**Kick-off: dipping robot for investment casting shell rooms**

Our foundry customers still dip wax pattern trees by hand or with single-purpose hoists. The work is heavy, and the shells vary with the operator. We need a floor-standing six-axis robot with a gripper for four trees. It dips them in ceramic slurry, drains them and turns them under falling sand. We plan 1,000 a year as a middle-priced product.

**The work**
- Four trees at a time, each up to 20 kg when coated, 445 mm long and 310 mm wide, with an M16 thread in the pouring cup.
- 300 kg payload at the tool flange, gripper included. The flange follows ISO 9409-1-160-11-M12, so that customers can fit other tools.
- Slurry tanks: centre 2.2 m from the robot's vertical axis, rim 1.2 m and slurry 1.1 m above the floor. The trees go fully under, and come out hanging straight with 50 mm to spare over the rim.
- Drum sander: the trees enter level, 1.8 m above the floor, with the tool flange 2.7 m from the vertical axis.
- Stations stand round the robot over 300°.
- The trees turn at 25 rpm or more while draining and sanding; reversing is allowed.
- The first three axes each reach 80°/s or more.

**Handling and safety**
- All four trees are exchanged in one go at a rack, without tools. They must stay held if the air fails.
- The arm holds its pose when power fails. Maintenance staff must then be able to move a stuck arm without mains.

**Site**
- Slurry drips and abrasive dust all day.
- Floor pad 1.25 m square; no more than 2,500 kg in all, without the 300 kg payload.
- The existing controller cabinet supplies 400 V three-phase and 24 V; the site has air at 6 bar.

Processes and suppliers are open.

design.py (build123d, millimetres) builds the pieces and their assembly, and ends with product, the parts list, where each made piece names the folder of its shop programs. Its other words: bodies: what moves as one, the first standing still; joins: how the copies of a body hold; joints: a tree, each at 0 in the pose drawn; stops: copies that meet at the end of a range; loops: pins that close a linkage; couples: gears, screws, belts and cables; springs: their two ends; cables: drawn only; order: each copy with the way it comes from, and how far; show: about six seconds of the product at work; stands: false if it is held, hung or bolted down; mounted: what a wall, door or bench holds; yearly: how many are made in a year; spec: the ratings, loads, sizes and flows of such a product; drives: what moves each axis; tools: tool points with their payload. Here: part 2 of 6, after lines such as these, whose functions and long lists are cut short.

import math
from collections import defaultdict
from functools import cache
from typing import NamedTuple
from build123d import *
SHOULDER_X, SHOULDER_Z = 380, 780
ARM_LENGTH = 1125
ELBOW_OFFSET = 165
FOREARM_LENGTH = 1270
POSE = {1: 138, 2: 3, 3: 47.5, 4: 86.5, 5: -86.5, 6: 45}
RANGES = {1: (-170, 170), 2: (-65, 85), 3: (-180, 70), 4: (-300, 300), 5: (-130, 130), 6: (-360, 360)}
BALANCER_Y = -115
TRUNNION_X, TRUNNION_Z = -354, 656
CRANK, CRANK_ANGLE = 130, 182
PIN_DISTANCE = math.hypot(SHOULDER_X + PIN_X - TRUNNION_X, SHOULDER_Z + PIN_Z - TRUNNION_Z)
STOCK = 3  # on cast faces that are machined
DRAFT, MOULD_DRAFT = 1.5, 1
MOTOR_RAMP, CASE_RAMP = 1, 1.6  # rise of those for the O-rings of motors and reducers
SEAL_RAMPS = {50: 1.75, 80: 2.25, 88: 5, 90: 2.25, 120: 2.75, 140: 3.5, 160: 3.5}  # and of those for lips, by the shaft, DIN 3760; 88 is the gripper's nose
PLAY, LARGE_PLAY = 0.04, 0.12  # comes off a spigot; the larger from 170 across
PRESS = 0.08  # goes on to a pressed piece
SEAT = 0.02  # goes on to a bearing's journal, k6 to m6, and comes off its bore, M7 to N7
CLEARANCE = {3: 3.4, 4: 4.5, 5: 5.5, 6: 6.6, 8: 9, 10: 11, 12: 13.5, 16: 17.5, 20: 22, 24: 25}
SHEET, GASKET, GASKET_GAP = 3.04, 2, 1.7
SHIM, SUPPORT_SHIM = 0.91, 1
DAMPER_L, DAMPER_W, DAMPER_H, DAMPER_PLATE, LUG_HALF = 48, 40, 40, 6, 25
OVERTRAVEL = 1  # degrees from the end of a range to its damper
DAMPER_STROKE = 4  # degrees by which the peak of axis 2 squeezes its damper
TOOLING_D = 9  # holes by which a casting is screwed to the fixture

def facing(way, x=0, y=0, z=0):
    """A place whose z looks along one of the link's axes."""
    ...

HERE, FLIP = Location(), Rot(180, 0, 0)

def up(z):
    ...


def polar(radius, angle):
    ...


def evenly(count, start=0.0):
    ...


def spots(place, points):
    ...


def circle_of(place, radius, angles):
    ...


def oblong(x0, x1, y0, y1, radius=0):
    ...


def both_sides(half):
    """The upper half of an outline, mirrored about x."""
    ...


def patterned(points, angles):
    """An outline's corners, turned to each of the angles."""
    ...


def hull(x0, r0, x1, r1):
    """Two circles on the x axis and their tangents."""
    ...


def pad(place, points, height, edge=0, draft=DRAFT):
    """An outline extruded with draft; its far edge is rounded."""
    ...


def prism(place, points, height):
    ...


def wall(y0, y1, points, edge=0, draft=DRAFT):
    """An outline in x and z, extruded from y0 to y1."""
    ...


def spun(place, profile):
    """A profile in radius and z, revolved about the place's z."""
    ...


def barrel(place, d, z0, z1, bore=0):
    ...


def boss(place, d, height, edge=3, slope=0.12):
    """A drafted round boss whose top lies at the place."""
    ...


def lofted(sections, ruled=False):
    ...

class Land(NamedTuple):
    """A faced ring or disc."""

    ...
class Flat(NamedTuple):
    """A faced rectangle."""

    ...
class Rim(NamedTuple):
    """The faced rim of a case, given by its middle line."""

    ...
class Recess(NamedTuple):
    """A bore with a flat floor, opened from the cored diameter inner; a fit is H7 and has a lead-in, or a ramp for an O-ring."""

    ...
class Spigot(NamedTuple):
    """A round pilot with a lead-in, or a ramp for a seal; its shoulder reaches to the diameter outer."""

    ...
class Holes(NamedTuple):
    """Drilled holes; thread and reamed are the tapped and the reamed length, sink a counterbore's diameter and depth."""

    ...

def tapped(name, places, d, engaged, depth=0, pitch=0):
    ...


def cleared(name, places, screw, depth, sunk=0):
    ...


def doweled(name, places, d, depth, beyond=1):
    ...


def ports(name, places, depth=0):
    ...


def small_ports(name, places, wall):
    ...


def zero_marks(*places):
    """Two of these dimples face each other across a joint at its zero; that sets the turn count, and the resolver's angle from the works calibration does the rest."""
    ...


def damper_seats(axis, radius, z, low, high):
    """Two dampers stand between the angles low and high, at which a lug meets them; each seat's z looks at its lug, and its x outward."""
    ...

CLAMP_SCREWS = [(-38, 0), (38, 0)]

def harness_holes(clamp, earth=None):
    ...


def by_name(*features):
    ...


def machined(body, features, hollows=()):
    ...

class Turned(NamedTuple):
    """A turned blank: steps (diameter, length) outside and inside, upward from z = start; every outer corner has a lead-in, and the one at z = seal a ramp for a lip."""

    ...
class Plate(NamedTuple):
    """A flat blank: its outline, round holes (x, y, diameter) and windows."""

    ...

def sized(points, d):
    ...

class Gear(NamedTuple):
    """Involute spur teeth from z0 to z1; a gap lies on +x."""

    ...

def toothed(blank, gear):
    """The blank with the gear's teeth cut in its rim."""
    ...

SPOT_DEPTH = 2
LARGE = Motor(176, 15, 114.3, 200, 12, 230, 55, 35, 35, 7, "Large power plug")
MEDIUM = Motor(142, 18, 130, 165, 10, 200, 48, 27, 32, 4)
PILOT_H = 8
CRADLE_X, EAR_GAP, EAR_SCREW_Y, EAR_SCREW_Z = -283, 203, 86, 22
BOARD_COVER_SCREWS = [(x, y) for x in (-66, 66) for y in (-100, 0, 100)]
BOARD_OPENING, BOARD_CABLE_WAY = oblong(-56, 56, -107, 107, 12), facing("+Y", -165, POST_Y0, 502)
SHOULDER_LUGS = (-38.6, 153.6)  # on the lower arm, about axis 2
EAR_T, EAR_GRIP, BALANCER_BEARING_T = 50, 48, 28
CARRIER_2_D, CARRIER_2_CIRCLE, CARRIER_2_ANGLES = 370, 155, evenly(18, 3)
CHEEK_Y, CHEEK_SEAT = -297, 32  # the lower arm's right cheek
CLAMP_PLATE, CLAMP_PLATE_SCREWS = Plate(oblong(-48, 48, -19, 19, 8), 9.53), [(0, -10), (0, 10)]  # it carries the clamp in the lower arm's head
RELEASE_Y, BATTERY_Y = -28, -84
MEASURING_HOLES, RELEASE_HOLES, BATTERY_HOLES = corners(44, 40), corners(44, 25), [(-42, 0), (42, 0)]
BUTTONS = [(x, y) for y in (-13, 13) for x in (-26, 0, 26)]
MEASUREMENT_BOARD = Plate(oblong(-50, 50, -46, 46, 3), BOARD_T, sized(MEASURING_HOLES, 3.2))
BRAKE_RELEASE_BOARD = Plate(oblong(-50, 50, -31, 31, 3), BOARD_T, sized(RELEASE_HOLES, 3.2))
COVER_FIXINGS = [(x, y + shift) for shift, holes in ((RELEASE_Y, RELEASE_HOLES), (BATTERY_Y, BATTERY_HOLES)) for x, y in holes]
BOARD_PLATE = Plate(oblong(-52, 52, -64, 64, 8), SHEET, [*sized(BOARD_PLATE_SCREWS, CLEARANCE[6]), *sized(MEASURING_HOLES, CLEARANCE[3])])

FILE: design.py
BOARD_GASKET = Plate(oblong(-76, 76, -126, 126, 16), GASKET, sized(BOARD_COVER_SCREWS, CLEARANCE[6]), [BOARD_OPENING])
BOARD_COVER = Plate(BOARD_GASKET.outline, SHEET, [*BOARD_GASKET.holes, *sized(COVER_FIXINGS, CLEARANCE[3]), *[(x, y + RELEASE_Y, 10) for x, y in BUTTONS]])
BUTTON_GUARD = Plate(BRAKE_RELEASE_BOARD.outline, 6, sized(BUTTONS, 19))  # a knock can't release a brake
GUARD_CUTS = by_name(cleared("screws", spots(up(BUTTON_GUARD.thickness), RELEASE_HOLES), 3, BUTTON_GUARD.thickness))


def make_button_guard():
    return machined(BUTTON_GUARD.solid(), GUARD_CUTS)


def make_measurement_board():
    return MEASUREMENT_BOARD.solid()


def make_brake_release_board():
    return BRAKE_RELEASE_BOARD.solid()


def make_board_plate():
    return BOARD_PLATE.solid()


def make_board_gasket():
    return BOARD_GASKET.solid()


def make_board_cover():
    return BOARD_COVER.solid()


# ================================================================ balancer; x runs from the trunnions to the eye
ALONG = facing("+X")
CAN_R, CAN_WALL, CAN_REAR, CAN_NOSE, SPRING_SEAT = 181, 8, -114, 480, 435
# The rear flange and its thick cover have three lobes, each with a row of three screws; one lobe looks to the right.
CAN_LOBES, LOBE_R, LOBE_HALF, CAN_FLANGE_T = evenly(3, 180), 205, 47, 20
CAN_CORNERS = (228, 209, 228)  # between the lobes; the left one stays clear of the wheel that grinds its trunnion
CAN_END = sum([patterned([(LOBE_R, -LOBE_HALF, 14), (LOBE_R, LOBE_HALF, 14), (*polar(reach, 60), 70)], [angle])[0] for angle, reach in zip(CAN_LOBES, CAN_CORNERS)], [])
CAN_SCREWS = sum(patterned([(191, y) for y in (-32, 0, 32)], CAN_LOBES), [])
# The last step of the nose is narrow enough for the vise
CAN_PROFILE = [(0, CAN_REAR), (CAN_R, CAN_REAR), (CAN_R, 454, 16), (154, 456), (149, 467, 7), (111, 469), (109, CAN_NOSE - 2, 3), (46, CAN_NOSE), (44, CAN_NOSE + STOCK), (0, CAN_NOSE + STOCK)]
SPRING_PILOT_D, SPRING_PILOT_H, CAN_BORE, CAN_BORE_L = 208, 10, 338, 178  # a step centres the outer spring and seats the inner
CAN_ROOM = [(0, -150), (CAN_BORE / 2 - STOCK, -150), (CAN_BORE / 2 - STOCK, CAN_REAR + CAN_BORE_L - 8), (CAN_R - CAN_WALL, CAN_REAR + CAN_BORE_L + 4), (CAN_R - CAN_WALL, SPRING_SEAT, 12),
            (SPRING_PILOT_D / 2, SPRING_SEAT), (SPRING_PILOT_D / 2 - 1, SPRING_SEAT - SPRING_PILOT_H), (70, SPRING_SEAT - SPRING_PILOT_H), (68, 410, 4), (48, 407, 8), (46, 370), (27, 370), (27, 520), (0, 520)]
LIFTING_EYE_X = 172
TRUNNION_SHOULDER, TRUNNION_END = EAR_GAP + 3, EAR_GAP + 3 + BALANCER_BEARING_T
ROD_D, BUSH_D, PISTON_X, ROD_END = 50.8, 60, -65, 515
GREASE_X, NIPPLE_D = 469, 8
SPRING_LENGTH = SPRING_SEAT - PISTON_X
# Wire, outside diameter, active coils, free and fitted length. Together they pull 17 kN with the arm upright and 67 kN at full lean, at 570 and 635 MPa.
# Their ends are closed and ground, and steps centre both ends of each; they are drawn as the tubes that they fill
OUTER_SPRING, INNER_SPRING = (38.1, 288, 6.5, 550, SPRING_LENGTH), (28.575, 204, 8.75, 525, SPRING_LENGTH - 2 * SPRING_PILOT_H)

CAN_CUTS = by_name(
    Holes("lifting eye", [facing("-Y", LIFTING_EYE_X, -12, 197)], 14, 26),
    Land("cover face", facing("-X", CAN_REAR), 450, CAN_BORE - 10),
    Recess("guide bore", facing("-X", CAN_REAR), CAN_BORE, CAN_BORE_L, CAN_BORE - 2 * STOCK),
    Land("nose", facing("+X", CAN_NOSE), 100),
    Recess("bush seat", facing("+X", CAN_NOSE), BUSH_D, 112, 54),
    *[feature for name, way, side in (("left", "+Y", 1), ("right", "-Y", -1)) for feature in (
        Land(f"{name} trunnion end", facing(way, y=side * TRUNNION_END), 70),
        Spigot(f"{name} trunnion", facing(way, y=side * TRUNNION_END), 50 + SEAT, TRUNNION_END - TRUNNION_SHOULDER, 76))],
    tapped("cover screws", spots(facing("-X", CAN_REAR), CAN_SCREWS), 10, CAN_FLANGE_T),
    tapped("grease port", [facing("-Z", GREASE_X, 0, -112)], NIPPLE_D, 6, 83, 1),
)


@cache
def balancer_can_skin():
    with BuildPart() as can:
        add(spun(ALONG, CAN_PROFILE))
        add(pad(facing("+X", CAN_REAR - STOCK), CAN_END, CAN_FLANGE_T + STOCK, edge=3))
        for way in ("+Y", "-Y"):
            add(spun(facing(way), [(0, 150), (84, 150), (62, 196, 8), (33, 198), (29, TRUNNION_END + STOCK), (0, TRUNNION_END + STOCK)]))
            add(pad(facing(way) * up(172), oblong(CAN_REAR + 8, -50, -24, 24, 3), 13, draft=10))
        add(pad(Pos(LIFTING_EYE_X, 0, 176), oblong(-28, 28, -14, 14, 9), 37, edge=5, draft=3))
        add(pad(CAN_CUTS["grease port"].places[0], oblong(-11, 30, -14, 14, 6), 60, draft=-2), mode=Mode.SUBTRACT)  # a notch for the nipple
    return can.part


def balancer_can_hollows():
    return [spun(ALONG, CAN_ROOM)]


def make_balancer_can():
    return machined(balancer_can_skin(), CAN_CUTS, balancer_can_hollows())


CAN_COVER_T, CAN_COVER_WALL, CAN_COVER_PILOT = 32, 9, 5
CAN_COVER_ROOM = [(0, -30), (158, -30), (154, CAN_COVER_T - CAN_COVER_WALL, 12), (0, CAN_COVER_T - CAN_COVER_WALL)]
CAN_COVER_CUTS = by_name(
    Land("pilot face", facing("-Z", z=-CAN_COVER_PILOT), 400, 290),
    Spigot("pilot", facing("-Z", z=-CAN_COVER_PILOT), CAN_BORE - LARGE_PLAY, CAN_COVER_PILOT, 450),
    cleared("screws", spots(up(CAN_COVER_T), CAN_SCREWS), 10, CAN_COVER_T, SPOT_DEPTH),
    tapped("vent", [Pos(0, 125, CAN_COVER_T)], 12, CAN_COVER_WALL, pitch=1.5),
)


@cache
def can_cover_skin():
    with BuildPart() as cover:
        add(pad(up(-STOCK), CAN_END, CAN_COVER_T + STOCK, edge=5))
        add(boss(facing("-Z", z=-CAN_COVER_PILOT - STOCK), CAN_BORE + 2 * STOCK, CAN_COVER_PILOT + 1, 0))
        add(spun(HERE, CAN_COVER_ROOM), mode=Mode.SUBTRACT)
    return cover.part


def make_can_cover():
    return machined(can_cover_skin(), CAN_COVER_CUTS)


WIPER_D, WIPER_T = 63.5, 6.35
ROD_BUSH_BLANK = Turned([(BUSH_D + PRESS, 94), (72, 12)], [(ROD_D + 0.1 + PRESS, 99), (WIPER_D, 7)], -94)  # its bore closes when it is pressed in
GREASE_Z, GREASE_GROOVE_W, GREASE_GROOVE_DEPTH = GREASE_X - CAN_NOSE, 4.15, 1  # a groove outside and one inside, and a hole between them
ROD_BUSH_CUTS = by_name(Holes("grease hole", [facing("+Y", 0, BUSH_D / 2, GREASE_Z)], 3, 6))
GUIDE_T, GUIDE_SEAT_D, GUIDE_SCREWS = 8, 220, [polar(125, angle) for angle in evenly(6)]
PISTON_BLANK = Turned([(GUIDE_SEAT_D - 0.2, GUIDE_T), (278, 25 - GUIDE_T), (SPRING_PILOT_D, SPRING_PILOT_H), (142, 10)], [(CLEARANCE[24], 25), (ROD_D + 0.1, 20)], -25)
PISTON_CUTS = by_name(tapped("guide screws", spots(facing("-Z", z=PISTON_BLANK.start + GUIDE_T), GUIDE_SCREWS), 6, 8))
GUIDE_R = CAN_BORE / 2 - 0.4  # room for the acetal to grow in the heat
GUIDE_RING = Plate(oblong(-GUIDE_R, GUIDE_R, -GUIDE_R, GUIDE_R, GUIDE_R), GUIDE_T, [(0, 0, GUIDE_SEAT_D), *sized(GUIDE_SCREWS, CLEARANCE[6]), *sized([polar(152, angle) for angle in evenly(6, 30)], 12)])
ROD_LENGTH = ROD_END - PISTON_X
ROD_CUTS = by_name(tapped("ends", [FLIP, up(ROD_LENGTH)], 24, 42))
ROD_FLATS, ROD_FLATS_L = 46, 18  # for the spanner that preloads the eye's stud to 200 kN


def make_rod_bush():
    rings = [(BUSH_D + 2, BUSH_D - 2 * GREASE_GROOVE_DEPTH), (ROD_D + 2 * GREASE_GROOVE_DEPTH, 0)]
    return machined(ROD_BUSH_BLANK.solid(), ROD_BUSH_CUTS, [barrel(up(GREASE_Z), d, -GREASE_GROOVE_W / 2, GREASE_GROOVE_W / 2, bore) for d, bore in rings])


def make_piston():
    return machined(PISTON_BLANK.solid(), PISTON_CUTS)


def make_guide_ring():
    return GUIDE_RING.solid()


def make_piston_rod():
    flats = [prism(up(ROD_LENGTH - ROD_FLATS_L) * Rot(0, 0, angle), oblong(ROD_FLATS / 2, ROD_D, -ROD_D, ROD_D), ROD_FLATS_L) for angle in (0, 180)]
    return machined(barrel(HERE, ROD_D, 0, ROD_LENGTH), ROD_CUTS, flats)


def coil(wire, outside, _coils, _free, fitted):
    with BuildPart() as spring:
        with BuildSketch():
            Circle(outside / 2)
            Circle(outside / 2 - wire, mode=Mode.SUBTRACT)
        extrude(amount=fitted)
    return spring.part


def make_outer_spring():
    return coil(*OUTER_SPRING)


def make_inner_spring():
    return coil(*INNER_SPRING)


EYE_HALF, EYE_BEARING_HALF, EYE_SHANK = 26, BALANCER_BEARING_T / 2, PIN_DISTANCE - ROD_END
EYE_CUTS = by_name(
    Land("face", up(EYE_HALF), 140),
    Recess("bearing seat", up(EYE_HALF), 90 - SEAT, EYE_HALF + EYE_BEARING_HALF, 58),
    Recess("seal seat", up(-EYE_BEARING_HALF), 68, 9, 58),
    Land("shank end", facing("-X", -EYE_SHANK), 70),
    tapped("stud", [facing("-X", -EYE_SHANK)], 24, 30),
)
EYE_COVER_BLANK = Turned([(90 - SEAT + PRESS, EYE_HALF - EYE_BEARING_HALF)], [(76, 1.5), (68, 7.5), (58, 3)], EYE_BEARING_HALF)
EYE_GROOVE_D, EYE_GROOVE_Z, EYE_GROOVE_W = 85.2, 17, 4.15  # for an O-ring 85 x 3


@cache
def rod_eye_skin():
    with BuildPart() as eye:
        add(spun(HERE, [(30, -EYE_HALF), (60, -EYE_HALF, 4), (62, 0), (60, EYE_HALF + STOCK), (30, EYE_HALF + STOCK), (29, 0)]))
        add(spun(facing("-X"), [(0, 50), (25, 50), (25, EYE_SHANK + 2), (0, EYE_SHANK + STOCK)]))
    return eye.part


def make_rod_eye():
    return machined(rod_eye_skin(), EYE_CUTS)


def make_eye_cover():
    return machined(EYE_COVER_BLANK.solid(), {}, [barrel(HERE, 100, EYE_GROOVE_Z, EYE_GROOVE_Z + EYE_GROOVE_W, EYE_GROOVE_D)])


PIN_Y0, PIN_Y1 = -180, -56
PIVOT_PIN_BLANK = Turned([(50 - 0.02, 28), (50 + SEAT, 96)], [(CLEARANCE[16], 96), (28, 28)], seal=0)
PIVOT_PIN_CUTS = by_name(tapped("puller thread", [up(PIVOT_PIN_BLANK.end)], 30, 16, pitch=2))


def make_pivot_pin():
    return machined(PIVOT_PIN_BLANK.solid(), PIVOT_PIN_CUTS)


# ================================================================ lower arm
# Rows: height, rear, front, outer face, inner face, and where the outer face ends at the rear and at the front.
ARM_ROWS = [
    (-20, -185, 215, -293, -15, -110, 100),
    (100, -156, 236, -293, -15, -92, 132),
    (220, -80, 255, -296, -15, -42, 160),
    (340, -68, 257, -308, -28, -30, 160),
    (470, -105, 246, -329, -66, -58, 150),
    (600, -144, 236, -355, -118, -92, 140),
    (730, -178, 230, -380, -168, -120, 132),
    (860, -203, 228, -397, -197, -140, 127),
    (990, -222, 234, -402, -205, -154, 127),
    (1115, -228, 234, -402, -205, -156, 127),
    (1240, -152, 152, -402, -205, -90, 70),
]
ARM_WALL = 10
ARM_FACE_Y, ARM_RIM_Y, ARM_FLANGE_Y, ARM_FLANGE_R = 10, 24, -35, 212
HEAD_Y0, HEAD_Y1, HEAD_RIM_Y, HEAD_R, POCKET_R = -290, -255, -249, 198, 160
HEAD_SLOPE = [(-422, 905), (-299, 1085, 160), (-296, 1400), (-422, 1400)]  # y, z
HEAD_FLOOR = facing("-Y", 0, HEAD_Y0, ARM_LENGTH)
HEAD_BACK = facing("+Y", 0, HEAD_RIM_Y, ARM_LENGTH)
CARRIER_3_D = 300
CLUSTER_ANGLES = (30, 150, 270)
CLUSTER = [(135, 11.5 * k) for k in (-2.5, -1.5, -0.5, 0.5, 1.5, 2.5)] + [(111, 14.5 * k) for k in (-1, 0, 1)] + [(85, 0)]
CLUSTER_SCREWS = [polar(radius, middle + angle) for middle in CLUSTER_ANGLES for radius, angle in CLUSTER]
CLUSTER_PAD, CLUSTER_PAD_H = both_sides([(157, 38, 100), (124, 92, 14), (62, 12, 20)]), 4
PIVOT_X, PIVOT_Z = polar(CRANK, CRANK_ANGLE + POSE[2])
PIVOT = facing("-Y", PIVOT_X, PIN_Y0, PIVOT_Z)
ARM_WINDOW = facing("-Y", 66, -312, 367) * Rot(7.5, 0, 0)
ARM_BOSSES = spots(facing("-Y", y=-353), [(-45, 520), (96, 520)]) + spots(facing("-Y", y=-402), [(-45, 818), (96, 818)])
HARNESS_BOSS, HARNESS_BOSS_T = facing("-Y", -42, -399, 866), 34
TIE_BOSSES = spots(HEAD_FLOOR * up(CLUSTER_PAD_H), [(-10, 120), (10, 120)])
ARM_CLAMP = facing("+Y", 75, -275, 450)
ARM_EARTH = ARM_CLAMP * Pos(38, 24) * Rot(0, 0, 90)
ELBOW_LUG, ELBOW_DAMPER_R = -35, 253  # the lug on the arm housing, about axis 3
ELBOW_DAMPERS = damper_seats(facing("+Y", 0, -171, ARM_LENGTH), ELBOW_DAMPER_R, 0, ELBOW_LUG + RANGES[3][1] + OVERTRAVEL, ELBOW_LUG + RANGES[3][0] - OVERTRAVEL)
ELBOW_OIL_Z = 84
CHEEK = [(0, -68), (36, -68, 6), (44, -44, 10), (90, -44, 6), (85, 0, 8), (0, 0)]
# The rear face is dished for the can's shoulder and for its lifting eye, which lie in it when the arm leans back and has squeezed its damper
FULL_LEAN, CAN_GAP = RANGES[2][0] - OVERTRAVEL - DAMPER_STROKE, 3
LEANING_PIN = Vector(SHOULDER_X - TRUNNION_X, SHOULDER_Z - TRUNNION_Z) + Vector(polar(CRANK, CRANK_ANGLE + POSE[2] - FULL_LEAN))
LEANING_CAN = Rot(0, -FULL_LEAN, 0) * Pos(TRUNNION_X - SHOULDER_X, BALANCER_Y, TRUNNION_Z - SHOULDER_Z) * Rot(0, -math.degrees(math.atan2(LEANING_PIN.Y, LEANING_PIN.X)), 0)

# The arm is too long for the mill and the shop has no boring mill, so its four fits are roughed and then ground, the two on axis 2 in one holding
ARM_CUTS = by_name(
    Holes("tooling holes", circle_of(HEAD_BACK, 178, (255, 285)) + circle_of(facing("+Y", y=ARM_RIM_Y), 200, (35, 85)), TOOLING_D, 64),
    Recess("shoulder pilot", facing("+Y", y=ARM_RIM_Y), CARRIER_2_D, ARM_RIM_Y - ARM_FACE_Y, 266),
    Recess("elbow pilot", HEAD_BACK, CARRIER_3_D, HEAD_RIM_Y - HEAD_Y1, 116),
    Recess("support shaft seat", facing("-Y", y=CHEEK_Y), 50, CHEEK_SEAT),
    Recess("pivot pin seat", PIVOT, 50, PIN_Y1 - PIN_Y0),
    tapped("shoulder screws", circle_of(facing("+Y", y=ARM_FACE_Y), CARRIER_2_CIRCLE, CARRIER_2_ANGLES), 16, 26),
    cleared("elbow screws", spots(HEAD_FLOOR * up(CLUSTER_PAD_H), CLUSTER_SCREWS), 12, HEAD_RIM_Y - HEAD_Y0 + CLUSTER_PAD_H, 1),
    tapped("support screw", [facing("-Y", y=CHEEK_Y + CHEEK_SEAT)], 16, 28),
    tapped("pivot screw", [PIVOT * up(PIN_Y0 - PIN_Y1)], 16, 24),
    tapped("damper screws", ELBOW_DAMPERS, 8, 10),
    tapped("equipment threads", ARM_BOSSES, 12, 18),
    cleared("clamp plate screws", spots(HARNESS_BOSS, CLAMP_PLATE_SCREWS), 8, HARNESS_BOSS_T, 3.5),
    tapped("tie threads", TIE_BOSSES, 6, 9),
    zero_marks(Pos(0, 14, ARM_FLANGE_R - 0.5), Pos(0, HEAD_RIM_Y - 9, ARM_LENGTH + HEAD_R)),
    ports("oil port", [HEAD_FLOOR * Pos(0, ELBOW_OIL_Z, CLUSTER_PAD_H)], 34),
    *harness_holes(ARM_CLAMP, ARM_EARTH),
)


def arm_sections(rows, inset=0):
    sections = []
    for z, rear, front, outer, inner, flat_rear, flat_front in rows:
        rear, front, outer, inner, depth = rear + inset, front - inset, outer + inset, inner - inset, inner - outer
        sections.append((up(z), [(front + 1, inner, 30 - inset), (rear - 2, inner, 30 - inset), (rear + 2, outer + 0.2 * depth - inset / 2, 52 - inset), (flat_rear + inset / 2, outer, 46 - inset),
                                 (flat_front - inset / 2, outer, 24 - inset), (front - 2, outer + 0.42 * depth - inset / 2, 36 - inset)]))
    return sections


def head_recess(more=0):
    """The step in the inner face in which the elbow's reducer lies."""
    half = [(300, -300), (300, 45 + more), (206 + more, 45 + more, 20), (130 + more, 208 + more, 150)]
    return half + [(-x, *rest) for x, *rest in reversed(half)]


def damper_block(seat, z0, z1, y0, y1):
    """A block as long as a damper, from z0 to z1 over its seat and from y0 to y1 across the arm."""
    across = (seat * Pos(0, 1)).position.Y - seat.position.Y
    low, high = sorted(across * (y - seat.position.Y) for y in (y0, y1))
    return prism(seat * up(z0), oblong(-DAMPER_L / 2, DAMPER_L / 2, low, high, 2), z1 - z0)


def above_slope(lower=0):
    return prism(facing("+X", -300), [(y + lower, z - lower) + tuple(radius) for y, z, *radius in HEAD_SLOPE], 600)


def can_reliefs(more=0):
    """What the can sweeps out of the arm's rear face."""
    gap = CAN_GAP + more
    shoulder = spun(LEANING_CAN * ALONG * Rot(0, 0, 270), [(0, 300), (CAN_R - 8 + more, 300), (CAN_R + gap, 370, 200), (CAN_R + gap, 469 + gap, 22 + gap), (0, 469 + gap)])
    eye = pad(LEANING_CAN * Pos(LIFTING_EYE_X, 0, 160), oblong(-38 - gap, 38 + gap, -24 - gap, 60, 14 + gap), 53 + gap, edge=5 + gap, draft=8)
    return [shoulder, eye]


@cache
def lower_arm_skin():
    with BuildPart() as arm:
        add(lofted(arm_sections(ARM_ROWS)))
        add(barrel(HEAD_BACK, 2 * HEAD_R, -70, 2))
        add([above_slope(), *can_reliefs()], mode=Mode.SUBTRACT)
        add(prism(HEAD_BACK, head_recess(), 90), mode=Mode.SUBTRACT)
        add(spun(facing("+Y"), [(0, ARM_FLANGE_Y), (ARM_FLANGE_R - 2, ARM_FLANGE_Y, 4), (ARM_FLANGE_R, ARM_RIM_Y), (182, ARM_RIM_Y), (181, ARM_FACE_Y + STOCK), (134, ARM_FACE_Y + STOCK), (128, -12, 10), (0, -12)]))
        for angle in SHOULDER_LUGS:
            add(pad(facing("+Y", y=ARM_RIM_Y) * Rot(0, 0, angle) * FLIP, oblong(195, 262, -LUG_HALF, LUG_HALF, 5), 38, edge=3))
        add(spun(facing("-Y", y=CHEEK_Y), CHEEK))
        add(boss(PIVOT, 96, ARM_FLANGE_Y - PIN_Y0 + 5, 5, 0.05))
        add([boss(place, 42, 24, 4, 0.2) for place in ARM_BOSSES])
        for seat in ELBOW_DAMPERS:  # each damper stands on a block, and a ledge keeps it from turning
            add([damper_block(seat, -40, 0, -208, seat.position.Y + DAMPER_W / 2), damper_block(seat, 0, 24, -208, seat.position.Y - DAMPER_W / 2 - 1)])
        add(pad(ARM_WINDOW * up(8) * FLIP, oblong(-55, 55, -79, 79, 30), 18, edge=4), mode=Mode.SUBTRACT)
        add(boss(HEAD_BACK * up(-18) * FLIP, 116, 20), mode=Mode.SUBTRACT)
        add(pad(HEAD_BACK * up(2) * FLIP, oblong(-14, 14, 0, ELBOW_OIL_Z + 14, 13), 18), mode=Mode.SUBTRACT)  # leads the oil from its port to the reducer's bore
    return arm.part


@cache
def lower_arm_hollows():
    with BuildPart() as room:
        add(lofted(arm_sections([(-30, *ARM_ROWS[0][1:]), *ARM_ROWS[1:-1]], ARM_WALL)))
        add([above_slope(ARM_WALL), *can_reliefs(ARM_WALL)], mode=Mode.SUBTRACT)
        add(prism(HEAD_BACK * up(-44), head_recess(ARM_WALL), 150), mode=Mode.SUBTRACT)
        add([damper_block(seat, -50, 34, -222, -190) for seat in ELBOW_DAMPERS], mode=Mode.SUBTRACT)
        add([barrel(place, 38, -HARNESS_BOSS_T, 0) for place in [*ARM_BOSSES, HARNESS_BOSS]], mode=Mode.SUBTRACT)
        add(prism(ARM_WINDOW * up(-22), oblong(-68, 68, -92, 92, 40), 30), mode=Mode.SUBTRACT)
        add(pad(ARM_CLAMP * up(-60), oblong(-52, 52, -15, 37, 10), 60), mode=Mode.SUBTRACT)
        add(barrel(facing("+Y"), 2 * ARM_FLANGE_R + 10, ARM_FLANGE_Y - 2, 0), mode=Mode.SUBTRACT)
        add(spun(facing("-Y", y=CHEEK_Y), [(0, -70), (40, -70), (48, -46), (93, -46), (93, 0), (0, 0)]), mode=Mode.SUBTRACT)
        add(wall(BALANCER_Y + 47, BALANCER_Y - 47, [(-220, -40), (-45, -40), (-45, 200), (-110, 260), (-220, 260)], draft=0), mode=Mode.SUBTRACT)
        add(boss(PIVOT * up(2), 100, ARM_FLANGE_Y - PIN_Y0 + 5, 5, 0.05), mode=Mode.SUBTRACT)
    with BuildPart() as pocket:
        add(spun(HEAD_FLOOR, [(0, 0), (POCKET_R, 0), (POCKET_R + 4, 140), (0, 140)]))
        add([pad(HEAD_FLOOR * Rot(0, 0, angle) * up(-1), CLUSTER_PAD, CLUSTER_PAD_H + 1, draft=10) for angle in CLUSTER_ANGLES], mode=Mode.SUBTRACT)
        add([boss(ARM_CUTS["oil port"].places[0], 44, 6, 0), *[boss(place, 16, 6, 0) for place in TIE_BOSSES]], mode=Mode.SUBTRACT)
    return [
        room.part,
        pocket.part,
        wall(BALANCER_Y + 33, BALANCER_Y - 33, [(-260, -120), (-58, -120), (-58, 190, 60), (-120, 250), (-260, 250)], draft=0),  # the fork for the rod eye
        barrel(PIVOT, 84, 0, 140),
        barrel(facing("-Y", y=CHEEK_Y), 44, STOCK - CHEEK_SEAT, 25),
        barrel(PIVOT, 44, PIN_Y0 - PIN_Y1 + STOCK, 10),
        prism(ARM_CLAMP * up(165), oblong(-54, 54, -32, 52, 32), 90),  # window in the inner face, over the clamp
    ]


def make_lower_arm():
    return machined(lower_arm_skin(), ARM_CUTS, lower_arm_hollows())


# ================================================================ the two spur stages of axes 4 and 5, which share their pinions
# In a gear case z rises from the floor to the cover, and x runs from the wheel to the motor.
# The shop can't grind teeth, so the made gears run as hobbed and case-hardened. Their backlash, 0.24 in the output stage and 0.15 in the first,
# takes up the quench's 0.1% of growth and 0.1 out of round, which close the meshes by 0.18 and 0.13 at most
# Flank pressure on axis 4 with the shafts' bending, at rated and peak torque: 1280 and 2030 MPa in the output stage, 1150 and 1820 in the first;
# with the quench's lead error of 0.015 it stays under 1470 and 2150. The motor's pinion is ground and crowned, and its end runs in a needle bearing in the cover.
PRESSURE_ANGLE = 25
WHEEL, PINION = Gear(3, 80, -0.3, 2, 46, 0.16, PRESSURE_ANGLE), Gear(3, 13, 0.3, 2.5, 47, 0.08, PRESSURE_ANGLE)
FIRST_WHEEL, MOTOR_PINION = Gear(1.5, 120, -0.3, 47, 75, 0.12, PRESSURE_ANGLE), Gear(1.5, 14, 0.3, 68, 100, 0.03, PRESSURE_ANGLE)
TILT_WHEEL, TILT_FIRST_WHEEL = WHEEL._replace(teeth=90), FIRST_WHEEL._replace(teeth=137)  # they set motor 5 far enough back for the swing of axis 5
CASE_DEPTH, CASE_FLOOR, MOTOR_FLOOR, RIM_INSET, CASE_WALL = 70, 20, 23, 10, 19
# The pinion shaft, with the first wheel and both inner rings on it, lifts out of its two NJ 2205 by hand.
IDLER_BEARING_T, IDLER_SHOULDERS, IDLER_FLOAT = 18, (1, 77), 0.4


class Train(NamedTuple):
    """Two spur stages in their case: the outside radii round the wheel and the motor, and the cover's screws and dowels."""

    wheel: Gear
    first_wheel: Gear
    wheel_r: float
    motor_r: float
    screws: list = []
    dowels: list = []

    @property
    def ratio(self):
        return self.wheel.teeth / PINION.teeth * self.first_wheel.teeth / MOTOR_PINION.teeth

    @property
    def idler(self):
        return Pos(PINION.module * (self.wheel.teeth + PINION.teeth) / 2, 0)

    @property
    def motor_x(self):
        return self.idler.position.X + MOTOR_PINION.module * (self.first_wheel.teeth + MOTOR_PINION.teeth) / 2

    @property
    def motor_seat(self):
        return Pos(self.motor_x, 0, -MOTOR_FLOOR)

    @property
    def rings(self):
        return [self.idler * up(IDLER_SHOULDERS[0] - IDLER_BEARING_T), self.idler * up(IDLER_SHOULDERS[1] + IDLER_BEARING_T) * Rot(0, 180, 0)]

    def outline(self, inset=0, nose=0):
        return hull(-nose, self.wheel_r + nose / 4 - inset, self.motor_x, self.motor_r - inset)

    def flank(self, x):
        """The middle of the straight rim."""
        lean = math.asin((self.wheel_r - self.motor_r) / self.motor_x)
        return x, round((self.wheel_r - RIM_INSET) / math.cos(lean) - x * math.tan(lean), 1)

    def drilled(self, round_wheel, along_flank, round_motor, dowel):
        """With screws at these angles and distances, on both sides."""
        front = [polar(self.wheel_r - RIM_INSET, angle) for angle in round_wheel]
        rear = [(self.motor_x + x, y) for x, y in (polar(self.motor_r - RIM_INSET, angle) for angle in round_motor)]
        return self._replace(screws=both_sides([*front, *map(self.flank, along_flank), *rear]), dowels=both_sides([self.flank(dowel)]))


TRAIN_4 = Train(WHEEL, FIRST_WHEEL, 146, 113).drilled((155, 105), (80, 165), (82, 28), 122)
TRAIN_5 = Train(TILT_WHEEL, TILT_FIRST_WHEEL, 165, 100).drilled((162, 126, 90), (92, 180, 268), (30,), 50)
COVER_POCKET = sum(IDLER_SHOULDERS) + IDLER_FLOAT - CASE_DEPTH  # the first stage reaches into the cover
# Needle bearing HK1816; its seat in the aluminium is R7.
NEEDLE_BEARING_BORE = 18  # shaft diameter, inside the needles
NEEDLE_BEARING_OD = 24  # outside diameter, once pressed in
NEEDLE_BEARING_L = 16  # width
NEEDLE_BEARING_NEEDLE = 2  # needle diameter
NEEDLE_BEARING_N = 24  # needles
NEEDLE_BEARING_WALL = 1.0  # cup wall
# Both outer rings sit in eccentric sleeves, each held by one screw. With the cover off and the shaft lifted out, both lie open and turn where they sit,
# to the same count from the hole that is left out. One hole changes the output stage's backlash by 1.4 arcmin at most; it is closed to 0.02 at its tightest.
ECCENTRIC, SLEEVE_D, SLEEVE_L, SLEEVE_FLOOR, SLEEVE_FLANGE_D, SLEEVE_FLANGE_T, SLEEVE_SUNK = 0.2, 60, 15, 2, 80, 3, 4
SLEEVE_AXIS = Pos(0, -ECCENTRIC)
SLEEVE_BORE, SLEEVE_R, SLEEVE_ANGLES = 45, 35, evenly(24, 270)[1:]
IDLER_SLEEVE_BLANK = Turned([(SLEEVE_D - 0.01, SLEEVE_L), (SLEEVE_FLANGE_D, SLEEVE_FLANGE_T)], [(SLEEVE_BORE, SLEEVE_L + SLEEVE_FLANGE_T)], -SLEEVE_FLOOR)
IDLER_SLEEVE_CUTS = by_name(
    Recess("ring seat", Pos(0, ECCENTRIC, IDLER_SLEEVE_BLANK.end), 52 - SEAT, IDLER_SLEEVE_BLANK.end, SLEEVE_BORE),
    cleared("setting holes", circle_of(up(IDLER_SLEEVE_BLANK.end), SLEEVE_R, SLEEVE_ANGLES), 4, SLEEVE_FLANGE_T),
)
TILT_CONE_Z, TILT_DISH_D, TILT_WEB = 13, 228, 20  # the tilt wheel is dished, so that its bearing lies under its teeth
HUB_PILOT, HUB_CIRCLE, HUB_ANGLES = 80, 50, evenly(15)
# The first wheel's press fit holds 1000 Nm at a friction of 0.1, and its key 150 more, against a peak of 557.
KEY_W, KEY_H, KEY_L, KEY_SEAT_D, KEY_DEPTH = 10, 8, 25, 33, 5  # DIN 6885 A 10 x 8 x 25
KEY_PLACE = facing("+X", KEY_SEAT_D / 2 - KEY_DEPTH, 0, (FIRST_WHEEL.z0 + FIRST_WHEEL.z1) / 2)
KEYWAY_TOP = KEY_SEAT_D / 2 + 3.3

LINER_D, LINER_WALL, LINER_LENGTH, LINER_SEAT = 63.5, 1.6, 560, 96
TUBE_WHEEL_BLANK = Turned([(HUB_PILOT - PLAY, 6), (WHEEL.tip_d, 44), (80, 52)], [(LINER_D + 0.2, LINER_SEAT), (60, 6)], WHEEL.z0 - 6, seal=98)
TILT_WHEEL_BLANK = Turned([(TILT_WHEEL.tip_d, 44)], [(TILT_DISH_D, TILT_CONE_Z - WHEEL.z0), (HUB_PILOT, TILT_WEB), (TILT_DISH_D, 13)], WHEEL.z0)
TILT_HUB_BLANK = Turned([(HUB_PILOT - PLAY, 4), (120 + SEAT, 30 + TILT_CONE_Z), (HUB_PILOT - PLAY, 10)], [(0, 20), (60, 37)], -34, seal=-30)
TUBE_WHEEL_CUTS = by_name(cleared("screws", circle_of(up(WHEEL.z1), HUB_CIRCLE, HUB_ANGLES), 10, 44, 13))
TILT_WHEEL_CUTS = by_name(cleared("screws", circle_of(up(TILT_CONE_Z + TILT_WEB), HUB_CIRCLE, HUB_ANGLES), 10, TILT_WEB))
TILT_HUB_CUTS = by_name(cleared("screws", circle_of(up(TILT_CONE_Z), HUB_CIRCLE, HUB_ANGLES), 10, 30 + TILT_CONE_Z))
PINION_SHAFT_BLANK = Turned([(25 + SEAT, IDLER_BEARING_T), (32, 1.5), (PINION.tip_d, 44.5), (KEY_SEAT_D + PRESS, 30), (25 + SEAT, IDLER_BEARING_T)], start=IDLER_SHOULDERS[0] - IDLER_BEARING_T)
FIRST_WHEEL_BLANK = Turned([(FIRST_WHEEL.tip_d, 28)], [(KEY_SEAT_D, 28)], FIRST_WHEEL.z0)
TILT_FIRST_WHEEL_BLANK = FIRST_WHEEL_BLANK._replace(outer=[(TILT_FIRST_WHEEL.tip_d, 28)])


def sleeve_seat(face):
    """face: where the idler's axis meets the floor of the case, or of the cover's pocket."""
    seat = face * SLEEVE_AXIS
    return [
        Recess("sleeve recess", seat, SLEEVE_FLANGE_D + 2, SLEEVE_SUNK, fit=False),
        Recess("sleeve seat", seat * up(-SLEEVE_SUNK), SLEEVE_D, SLEEVE_L + 0.2),
        tapped("sleeve screw", [seat * Pos(0, SLEEVE_R, -SLEEVE_SUNK)], 4, 7),
    ]


def gear_case_cuts(case, train):
    motor = case * train.motor_seat * FLIP
    return [
        Rim("cover face", case * up(CASE_DEPTH), train.outline(RIM_INSET)),
        *sleeve_seat(case * train.idler),
        Recess("gear motor pilot", motor, MEDIUM.pilot, MOTOR_FLOOR + 0.5, MEDIUM.pilot - 2 * STOCK, ramp=MOTOR_RAMP),
        tapped("gear motor screws", MEDIUM.screws(motor), 10, 12),
        tapped("cover screws", spots(case * up(CASE_DEPTH), train.screws), 8, 16),
        doweled("cover dowels", spots(case * up(CASE_DEPTH), train.dowels), 8, 12),
    ]


def gear_case_hollows(case, train, rooms, *bosses):
    with BuildPart() as room:
        add(rooms)
        add([*bosses, *[boss(place, 24, 8, 0) for place in MEDIUM.screws(case * Pos(train.motor_x, 0, 7))]], mode=Mode.SUBTRACT)  # four keep the motor's threads out of the oil
    return [room.part, barrel(case * train.motor_seat, MEDIUM.pilot - 2 * STOCK, -15, 30)]


def idler_boss(case, train):
    return boss(case * train.idler * FLIP * up(MOTOR_FLOOR + 1), 72, 6, 2)


def make_tube_wheel():
    return machined(toothed(TUBE_WHEEL_BLANK.solid(), WHEEL), TUBE_WHEEL_CUTS)


def make_tilt_wheel():
    return machined(toothed(TILT_WHEEL_BLANK.solid(), TILT_WHEEL), TILT_WHEEL_CUTS)


def make_tilt_hub():
    return machined(TILT_HUB_BLANK.solid(), TILT_HUB_CUTS)


def make_idler_sleeve():
    return machined(IDLER_SLEEVE_BLANK.solid(), IDLER_SLEEVE_CUTS)


def make_cable_liner():
    return machined(barrel(HERE, LINER_D, 0, LINER_LENGTH, LINER_D - 2 * LINER_WALL), {})


def make_pinion_shaft():
    with BuildPart() as shaft:
        add(toothed(PINION_SHAFT_BLANK.solid(), PINION))
        with BuildSketch(Plane(KEY_PLACE)):
            SlotOverall(KEY_L, KEY_W, rotation=90)
        extrude(amount=KEY_H, mode=Mode.SUBTRACT)
    return shaft.part


def keyed_wheel(blank, gear):
    return machined(toothed(blank.solid(), gear), {}, [prism(HERE, oblong(0, KEYWAY_TOP, -KEY_W / 2, KEY_W / 2), gear.z1)])


def make_first_wheel():
    return keyed_wheel(FIRST_WHEEL_BLANK, FIRST_WHEEL)


def make_tilt_first_wheel():
    return keyed_wheel(TILT_FIRST_WHEEL_BLANK, TILT_FIRST_WHEEL)


# ================================================================ arm housing; x is axis 4
CASE_4 = facing("-X", -195) * Rot(0, 0, -10)
HOUSING_NOSE, DRUM_Y, MOTOR_3_Y = 270, -180, 140
CASE_3_D, CASE_3_CIRCLE, CASE_3_FLANGE = 332, 179, 25
FRONT_BEARING_X, FRONT_BEARING_T, REAR_BEARING_T = 215, 32, 29  # 32928 and 32924
BARREL = [(0, -190), (140, -190), (138, -158, 60), (118, -70, 200), (114, 230), (117, 236), (116, HOUSING_NOSE + STOCK), (0, HOUSING_NOSE + STOCK)]
BARREL_ROOM = [(0, -205), (75, -205), (75, -155), (118, -141, 12), (102, -70, 200), (102, 180, 15), (87, 198), (87, 300), (0, 300)]
DRUM = [(0, DRUM_Y - STOCK), (194, DRUM_Y - STOCK), (196, -112, 20), (128, -62, 30), (116, 90, 40), (128, 112, 10), (127, MOTOR_3_Y + STOCK), (0, MOTOR_3_Y + STOCK)]
DRUM_ROOM = [(0, -200), (163, -200), (163, -160), (169, -160), (169, -121, 3), (150, -112), (108, -72, 20), (100, 85, 20), (54, 108), (54, 170), (0, 170)]
TOP_BOSSES = spots(up(150), [(x, y) for x in (150, 222) for y in (-42, 42)])
LIFTING_BOSS = Rot(42, 0, 0) * Pos(-205, 0, 166)
HOUSING_CLAMPS, HOUSING_PORTS = [Pos(66, 0, 124), CASE_4 * facing("+X", TRAIN_4.motor_x + 116, 0, 24) * Rot(0, 0, 90)], [(180, 91), (160, -90)]


def on_axis_3(way, y):
    return facing(way, 0, y, -ELBOW_OFFSET)


HOUSING_CUTS = by_name(
    Holes("tooling holes", circle_of(on_axis_3("-Y", DRUM_Y + 2), 212, (270, 335)) + spots(CASE_4, HOUSING_PORTS), TOOLING_D, 30),
    *gear_case_cuts(CASE_4, TRAIN_4),
    Land("gear motor face", CASE_4 * TRAIN_4.motor_seat * FLIP, 194),
    Recess("rear bearing seat", CASE_4, 165 - SEAT, REAR_BEARING_T + SHIM - WHEEL.z0, 150),
    Land("nose", facing("+X", HOUSING_NOSE), 270, 140),
    Recess("front bearing seat", facing("+X", HOUSING_NOSE), 190 - SEAT, HOUSING_NOSE - FRONT_BEARING_X, 174),
    Land("reducer face", on_axis_3("-Y", DRUM_Y), 396, 326),
    Recess("reducer pilot", on_axis_3("-Y", DRUM_Y), CASE_3_D, 22, CASE_3_D - 2 * STOCK, ramp=CASE_RAMP),
    Land("elbow motor face", on_axis_3("+Y", MOTOR_3_Y), 260, 96),
    Recess("elbow motor pilot", on_axis_3("+Y", MOTOR_3_Y), LARGE.pilot, PILOT_H + 2, 108, ramp=MOTOR_RAMP),
    tapped("reducer screws", circle_of(on_axis_3("-Y", DRUM_Y), CASE_3_CIRCLE, evenly(24, 7.5)), 10, 20),
    tapped("elbow motor screws", LARGE.screws(on_axis_3("+Y", MOTOR_3_Y)), 12, 20),
    tapped("equipment threads", [*TOP_BOSSES, LIFTING_BOSS], 12, 16),
    tapped("clamp screws", [place for seat in HOUSING_CLAMPS for place in spots(seat, CLAMP_SCREWS)], 8, 10),
    tapped("gauge threads", [Rot(60, 0, 0) * Pos(x, 0, 114) for x in (188, 216)], 6, 6),
    zero_marks(Pos(0, DRUM_Y + 10, 194 - ELBOW_OFFSET), Pos(HOUSING_NOSE - 8, 0, 116)),
    small_ports("oil ports", spots(CASE_4 * up(-CASE_FLOOR) * FLIP, [(x, -y) for x, y in HOUSING_PORTS]), CASE_FLOOR),
    small_ports("elbow drain", [facing("-Z", 0, -138, -ELBOW_OFFSET - 195)], 26),
)


@cache
def arm_housing_skin():
    with BuildPart() as housing:
        add(spun(ALONG, BARREL))
        add(pad(CASE_4 * up(CASE_DEPTH + STOCK) * FLIP, TRAIN_4.outline(), CASE_DEPTH + STOCK + CASE_FLOOR, edge=3))
        add([pad(CASE_4 * TRAIN_4.motor_seat * FLIP * up(-4), oblong(-75, 75, -75, 75, 26), STOCK + 4), idler_boss(CASE_4, TRAIN_4)])
        add(spun(on_axis_3("+Y", 0) * Rot(0, 0, 90), DRUM))
        add(pad(on_axis_3("-Y", DRUM_Y + 45) * Rot(0, 0, -ELBOW_LUG), oblong(180, ELBOW_DAMPER_R + 21, -LUG_HALF, LUG_HALF, 5), 44, edge=3))  # damper lug
        for angle in (270, 335):
            add(pad(on_axis_3("-Y", DRUM_Y + 24) * Rot(0, 0, angle), oblong(180, 226, -16, 16, 12), 22))  # tooling lugs
        add(pad(up(85), oblong(120, 250, -66, 66, 26), 52, edge=8, draft=4))
        add([boss(place, 32, 20) for place in TOP_BOSSES])
        add(boss(LIFTING_BOSS, 46, 36, 5, 0.25))
        add([pad(seat * up(-height), oblong(-half, half, -16, 16, 10), height, edge=2) for seat, half, height in zip(HOUSING_CLAMPS, (48, 46), (20, 10))])
    return housing.part


@cache
def arm_housing_hollows():
    with BuildPart() as oil_room:
        add(spun(on_axis_3("+Y", 0) * Rot(0, 0, 90), DRUM_ROOM))
        add(barrel(ALONG, 224, -220, 220), mode=Mode.SUBTRACT)
    return [spun(ALONG, BARREL_ROOM), oil_room.part, *gear_case_hollows(CASE_4, TRAIN_4, prism(CASE_4, TRAIN_4.outline(CASE_WALL), CASE_DEPTH + 20))]


def make_arm_housing():
    return machined(arm_housing_skin(), HOUSING_CUTS, arm_housing_hollows())


def notches(points, x0, x1, floor, width):
    """Cast pockets for the screw heads, open to the rim of a cover whose ends are centred on x0 and x1."""
    pocket = pad(FLIP * up(-40), oblong(-width / 2 - 1, 60, -width / 2 - 1, width / 2 + 1, width / 2), 40)
    return [Pos(x, y, floor) * Rot(0, 0, math.degrees(math.atan2(y, x - min(max(x, x0), x1)))) * pocket for x, y in points]


def case_cover_cuts(train, nose=0):
    """What both gear covers share; z = 0 is the joint face."""
    front, rear = train.wheel_r + 1.25 * nose, train.motor_x + train.motor_r
    return [
        Flat("joint face", FLIP * Pos(round((rear - front) / 2), 0), round(front + rear) + 20, 2 * train.wheel_r + 18),
        Recess("wheel pocket", train.idler * FLIP, train.first_wheel.tip_d + 4, COVER_POCKET, fit=False),
        Recess("pinion pocket", Pos(train.motor_x, 0) * FLIP, 38, COVER_POCKET, fit=False),
        Recess("needle seat", Pos(train.motor_x, 0, COVER_POCKET) * FLIP, NEEDLE_BEARING_OD - 0.03, NEEDLE_BEARING_L + 2),
        *sleeve_seat(train.idler * up(COVER_POCKET) * Rot(0, 180, 0)),
        doweled("dowels", spots(FLIP, train.dowels), 8, 8),
        cleared("screws", spots(up(COVER_GRIP + SPOT_DEPTH), train.screws), 8, COVER_GRIP + SPOT_DEPTH, SPOT_DEPTH),
    ]


GEAR_COVER_T, COVER_GRIP = 32, 10
HOOD_CENTRE, HOOD_R, HOOD_H, HOOD_WALL = (-4, 26), 99, 56, 3
HOOD_SCREWS = [polar(76, angle) for angle in (30, 170, 235, 320)]
GEAR_COVER_CUTS = by_name(
    *case_cover_cuts(TRAIN_4),
    Recess("seal seat", FLIP, 100, 24, 84),
    tapped("hood screws", spots(Pos(*HOOD_CENTRE, GEAR_COVER_T), HOOD_SCREWS), 6, 12),
    tapped("breather", [Pos(-8, -116, GEAR_COVER_T)], 16, 14, GEAR_COVER_T + 2, 1.5),
)
CHEEK_NOSE = 12  # the round of the wrist's cheek and of its cover is centred so far ahead of the wheel
WRIST_DOME = [(-STOCK, 0), (12, 0.5), (16, 5), (24, 26), (GEAR_COVER_T, 62)]  # height, and inset from the rim
WRIST_RIBS, WRIST_RIB = (136, 224, 304), [(-46, 20), (-14, 9), (7, 9), (7, 15), (-14, 27, 6), (-46, 30)]
WRIST_COVER_CUTS = by_name(
    *case_cover_cuts(TRAIN_5, CHEEK_NOSE),
    small_ports("level port", [Pos(152, -52, GEAR_COVER_T)], GEAR_COVER_T - COVER_POCKET),
    Holes("datum hole", [Pos(240, -34, GEAR_COVER_T)], 5, 3),
)


@cache
def gear_cover_skin():
    with BuildPart() as cover:
        add(pad(up(-STOCK), TRAIN_4.outline(), GEAR_COVER_T + STOCK, edge=14))
        add(boss(FLIP * up(STOCK + 1), 84, 40, 0, 0.04), mode=Mode.SUBTRACT)
        add(notches(TRAIN_4.screws, 0, TRAIN_4.motor_x, COVER_GRIP + SPOT_DEPTH, 19), mode=Mode.SUBTRACT)
    return cover.part


def make_gear_cover():
    return machined(gear_cover_skin(), GEAR_COVER_CUTS)


def on_flanks(*distances):
    """Places on both straight rims of the wrist cover, whose x looks outward."""
    return [Pos(x, y) * Rot(0, 0, math.copysign(76, y)) for x, y in both_sides([*map(TRAIN_5.flank, distances)])]


@cache
def wrist_cover_skin():
    with BuildPart() as cover:
        add(lofted([(up(z), TRAIN_5.outline(inset, CHEEK_NOSE)) for z, inset in WRIST_DOME], ruled=True))
        shelf = pad(FLIP * up(-COVER_GRIP - SPOT_DEPTH - 20), oblong(-13, 30, -112, 112, 12), 20, draft=5)
        add([place * shelf for place in on_flanks(178)], mode=Mode.SUBTRACT)
        add([place * wall(-5, 5, WRIST_RIB, draft=0) for place in on_flanks(*WRIST_RIBS)])
        add(pad(Pos(-4, 0, GEAR_COVER_T + 1) * FLIP, oblong(-88, 88, -62, 62, 60), 4, draft=20), mode=Mode.SUBTRACT)  # badge field
        add(notches(TRAIN_5.screws, 0, TRAIN_5.motor_x, COVER_GRIP + SPOT_DEPTH, 19), mode=Mode.SUBTRACT)
    return cover.part


def make_wrist_cover():
    return machined(wrist_cover_skin(), WRIST_COVER_CUTS)


HOOD_MOUTH, MOUTH_HALF, MOUTH_H, MOUTH_L = Rot(0, 0, 100) * facing("+X", HOOD_R + 2), 26, 44, 30  # a tunnel for the grommet, open below
WELL_D, WELL_FLOOR = 12, 4


def arch(more=0, below=0):
    """The mouth's outline, which narrows upward by its draft."""
    half, height = MOUTH_HALF + more, MOUTH_H + more
    return [(-half, -below), (half, -below), (half - 3, height, 18 + more), (3 - half, height, 18 + more)]


def hood_dome(inset=0):
    return boss(up(HOOD_H - inset), 2 * (HOOD_R - inset) - 12, HOOD_H - inset, 16 - inset, 6 / HOOD_H)


def hood_room():
    wells = [boss(place * FLIP, WELL_D + 2 * HOOD_WALL, HOOD_H, 0, 0.018) for place in spots(HERE, HOOD_SCREWS)]
    with BuildPart() as room:
        add(hood_dome(HOOD_WALL))
        add(wells, mode=Mode.SUBTRACT)
        fillet(room.edges(Select.NEW).filter_by_position(Axis.Z, 1, HOOD_H), HOOD_WALL / 2)
        add(prism(HOOD_MOUTH * up(-MOUTH_L), arch(), 3 * MOUTH_L))
    return room.part


def make_cable_hood():
    with BuildPart() as hood:
        add(hood_dome())
        add(prism(HOOD_MOUTH * up(-MOUTH_L), arch(HOOD_WALL), MOUTH_L))
        fillet(hood.edges(Select.NEW).filter_by_position(Axis.Z, 1, HOOD_H), HOOD_WALL / 2)
        add(boss(up(HOOD_WALL), 2 * HOOD_R, HOOD_WALL, 0, 0.018))
        add(prism(HOOD_MOUTH * Rot(-MOULD_DRAFT, 0, 0), arch(10, 5), 10), mode=Mode.SUBTRACT)
        add(hood_room(), mode=Mode.SUBTRACT)
        for place in spots(HERE, HOOD_SCREWS):
            add([boss(place * up(WELL_FLOOR) * FLIP, WELL_D, HOOD_H, 0, 0.018), barrel(place, CLEARANCE[6], 0, HOOD_H)], mode=Mode.SUBTRACT)
    return hood.part


# ================================================================ forearm tube and extender
TUBE_REAR, TUBE_FRONT, EXTENDER_LENGTH = CASE_4.position.X - WHEEL.z0, 600, 250
JOINT_R, JOINT_T, JOINT_CIRCLE, JOINT_ANGLES, JOINT_PILOT, JOINT_PILOT_H = 111, 22, 100, evenly(24, 7.5), 170, 6
TUBE_SHOULDER, TUBE_NECK, TUBE_SOCKET, TUBE_WEB = FRONT_BEARING_X + FRONT_BEARING_T, 26, 7, 35
SHAFT_FRONT, SHAFT_CIRCLE = TUBE_SHOULDER + TUBE_SOCKET, 54  # the shaft is screwed to the tube, so that each stands under the spindle
SHAFT_DOWEL, *SHAFT_ANGLES = evenly(12)  # eleven M16 keep the joint shut up to 28 kNm of bending, and carry 7.8 kNm of torque by friction
SHAFT_PROFILE = [(0, TUBE_REAR - STOCK), (63, TUBE_REAR - STOCK), (63, -167), (56, -161), (64, 198), (73, 213), (73, SHAFT_FRONT + STOCK), (0, SHAFT_FRONT + STOCK)]
SHAFT_ROOM = [(0, -260), (36, -260), (36, -154), (43, -130), (51, 165), (35, 200), (35, 305), (0, 305)]
SHAFT_CUTS = by_name(
    Land("rear face", facing("-X", TUBE_REAR), 140, 40),
    Spigot("rear journal", facing("-X", TUBE_REAR), 120 + SEAT, 38, 140),
    Recess("wheel pilot", facing("-X", TUBE_REAR), HUB_PILOT, 7, 72),
    tapped("wheel screws", circle_of(Rot(-POSE[4], 0, 0) * CASE_4 * up(WHEEL.z0), HUB_CIRCLE, HUB_ANGLES), 10, 19),
    Land("front face", facing("+X", SHAFT_FRONT), 160, 50),
    Spigot("front journal", facing("+X", SHAFT_FRONT), 140 + SEAT, 47, 160),
    tapped("tube screws", circle_of(facing("+X", SHAFT_FRONT), SHAFT_CIRCLE, SHAFT_ANGLES), 16, 27),
    doweled("dowel", circle_of(facing("+X", SHAFT_FRONT), SHAFT_CIRCLE, [SHAFT_DOWEL]), 12, 15),
)
TUBE_PROFILE = [(0, TUBE_SHOULDER - STOCK), (83, TUBE_SHOULDER - STOCK), (83, HOUSING_NOSE), (103, HOUSING_NOSE), (103, 300, 300), (89, 530, 300),
                (89, TUBE_FRONT - JOINT_T), (JOINT_R, TUBE_FRONT - JOINT_T), (JOINT_R, TUBE_FRONT + STOCK), (0, TUBE_FRONT + STOCK)]

TUBE_ROOM = [(0, 200), (40, 200), (40, TUBE_SHOULDER + TUBE_WEB + STOCK), (64, TUBE_SHOULDER + TUBE_WEB + STOCK), (68, 281), (76, 286), (90, 302, 15), (77, 530), (77, 650), (0, 650)]
HOSE_PORT, HOSE_PORT_D, HOSE_PORT_L = facing("+Y", 455, 94) * Rot(0, 50, 0), 32, 34
RATING_SEAT, RATING_PLATE = facing("-Y", 382, -99) * Rot(0, 3.5, 0), Plate(oblong(-25, 25, -16, 16, 3), 0.91)
TUBE_CUTS = by_name(
    Land("front face", facing("+X", TUBE_FRONT), 250, 132),
    Recess("extender pilot", facing("+X", TUBE_FRONT), JOINT_PILOT, JOINT_PILOT_H + 1, 154),
    cleared("extender screws", circle_of(facing("+X", TUBE_FRONT), JOINT_CIRCLE, JOINT_ANGLES), 12, JOINT_T),
    Land("rear face", facing("-X", TUBE_SHOULDER), 180, 62),
    Spigot("seal seat", facing("-X", TUBE_SHOULDER), 160, TUBE_NECK, 212, SEAL_RAMPS[160]),
    Recess("shaft socket", facing("-X", TUBE_SHOULDER), 140 + SEAT + PLAY, TUBE_SOCKET, 80),
    Land("web", facing("+X", TUBE_SHOULDER + TUBE_WEB), 136),
    zero_marks(Pos(HOUSING_NOSE + 11, 0, 103)),
    cleared("shaft screws", circle_of(facing("-X", SHAFT_FRONT), SHAFT_CIRCLE, SHAFT_ANGLES), 16, TUBE_WEB - TUBE_SOCKET + STOCK),
    doweled("dowel", circle_of(facing("-X", SHAFT_FRONT), SHAFT_CIRCLE, [SHAFT_DOWEL]), 12, 15),
)


def forearm_shaft_skin():
    return spun(ALONG * Rot(0, 0, 180), SHAFT_PROFILE)


def forearm_shaft_hollows():
    return [spun(ALONG * Rot(0, 0, 180), SHAFT_ROOM)]


def make_forearm_shaft():
    return machined(forearm_shaft_skin(), SHAFT_CUTS, forearm_shaft_hollows())


def forearm_tube_skin():
    return joined([spun(ALONG * Rot(0, 0, 180), TUBE_PROFILE), pad(RATING_SEAT * up(-6), oblong(-29, 29, -20, 20, 6), 6, draft=12)])


def forearm_tube_hollows():
    with BuildPart() as room:
        add(spun(ALONG * Rot(0, 0, 180), TUBE_ROOM))
        add(barrel(HOSE_PORT, HOSE_PORT_D + 14, -HOSE_PORT_L, 20), mode=Mode.SUBTRACT)  # a collar for the grommet
    return [room.part, barrel(HOSE_PORT, HOSE_PORT_D, -55, 30)]


def make_forearm_tube():
    return machined(forearm_tube_skin(), TUBE_CUTS, forearm_tube_hollows())


def make_rating_plate():
    return RATING_PLATE.solid()


EXTENDER_PROFILE = [(0, -JOINT_PILOT_H - STOCK), (88, -JOINT_PILOT_H - STOCK), (88, -STOCK), (JOINT_R, -STOCK), (JOINT_R, 56, 6), (92, 80, 14), (89, 150, 200), (89, EXTENDER_LENGTH - JOINT_T),
                    (JOINT_R, EXTENDER_LENGTH - JOINT_T), (JOINT_R, EXTENDER_LENGTH + STOCK), (0, EXTENDER_LENGTH + STOCK)]
AIR_BLOCK_SEAT, AIR_BLOCK_SCREWS = facing("+Y", 108, 102), [(0, -28), (0, 28)]
AIR_BLOCK_L, AIR_BLOCK_W, AIR_BLOCK_H, AIR_PORT_Y = 38.1, 76, 25.4, 11
EXTENDER_CUTS = by_name(
    Land("rear face", facing("-X", -JOINT_PILOT_H), 230, 100),
    Spigot("tube pilot", facing("-X", -JOINT_PILOT_H), JOINT_PILOT - LARGE_PLAY, JOINT_PILOT_H, 230),
    tapped("tube screws", circle_of(facing("-X"), JOINT_CIRCLE, JOINT_ANGLES), 12, 23),
    Land("front face", facing("+X", EXTENDER_LENGTH), 250, 120),
    Recess("wrist pilot", facing("+X", EXTENDER_LENGTH), JOINT_PILOT, JOINT_PILOT_H + 1, 154),
    cleared("wrist screws", circle_of(facing("+X", EXTENDER_LENGTH), JOINT_CIRCLE, JOINT_ANGLES), 12, JOINT_T),
    tapped("air block screws", spots(AIR_BLOCK_SEAT, AIR_BLOCK_SCREWS), 6, 10),
)
AIR_BLOCK_CUTS = by_name(
    cleared("screws", spots(up(AIR_BLOCK_H), AIR_BLOCK_SCREWS), 6, AIR_BLOCK_H),
    tapped("inlets", [facing("-X", -AIR_BLOCK_L / 2, y, 15) for y in (-AIR_PORT_Y, AIR_PORT_Y)], 12, 9, 22, 1.5),
    tapped("outlets", [facing("+X", AIR_BLOCK_L / 2, y, 15) for y in (-AIR_PORT_Y, AIR_PORT_Y)], 5, 5, 18),
)


@cache
def extender_skin():
    with BuildPart() as extender:
        add(spun(ALONG * Rot(0, 0, 180), EXTENDER_PROFILE))
        add(pad(AIR_BLOCK_SEAT * up(-24), oblong(-21, 21, -39, 39, 8), 24))
    return extender.part


def extender_hollows():
    return [barrel(ALONG, 154, -50, EXTENDER_LENGTH + 40)]


def make_extender():
    return machined(extender_skin(), EXTENDER_CUTS, extender_hollows())


def make_air_block():
    return machined(prism(HERE, oblong(-AIR_BLOCK_L / 2, AIR_BLOCK_L / 2, -AIR_BLOCK_W / 2, AIR_BLOCK_W / 2), AIR_BLOCK_H), AIR_BLOCK_CUTS)


# ================================================================ wrist; the origin is the wrist centre, and y is axis 5
WRIST_REAR = TUBE_FRONT + EXTENDER_LENGTH - FOREARM_LENGTH
FORK_Y0, FORK_Y1, BAY_Y0, BAY_Y1 = -78, 98, 122, 172
CASE_5 = facing("-Y", y=FORK_Y0 - CASE_FLOOR) * Rot(0, 0, 180)
# The housing flows from the gear cover to the cable cover, through a saddle into which the hand swings.
# Rows, evenly spaced between the two covers: centre and radius of the nose, half heights at WAIST_X, centre and radius of the tail.
BAY_X, WAIST_X = -320, (-150, -220)
WRIST_Y0, WRIST_Y1 = FORK_Y0 - CASE_FLOOR - CASE_DEPTH - STOCK, BAY_Y1 + STOCK
WRIST_ROWS = [
    ((CHEEK_NOSE, TRAIN_5.wheel_r + CHEEK_NOSE / 4), (132.5, 115), (-TRAIN_5.motor_x, TRAIN_5.motor_r)),
    ((7, 168), (116, 108), (-272, 100)),
    ((-1, 145), (91, 98), (-284, 100)),
    ((-2, 119), (86, 94), (-296, 100)),
    ((0, 104), (93, 97), (-306, 101)),
    ((0, 102), (101, 102), (-313, 103)),
    ((0, 102), (104, 105), (BAY_X, 106)),
]
TILT_END = RANGES[5][1] + OVERTRAVEL
CROTCH_X, CROTCH_HALF, CROTCH_BLEND, FORK_EDGE = -178, 57, 28, 10
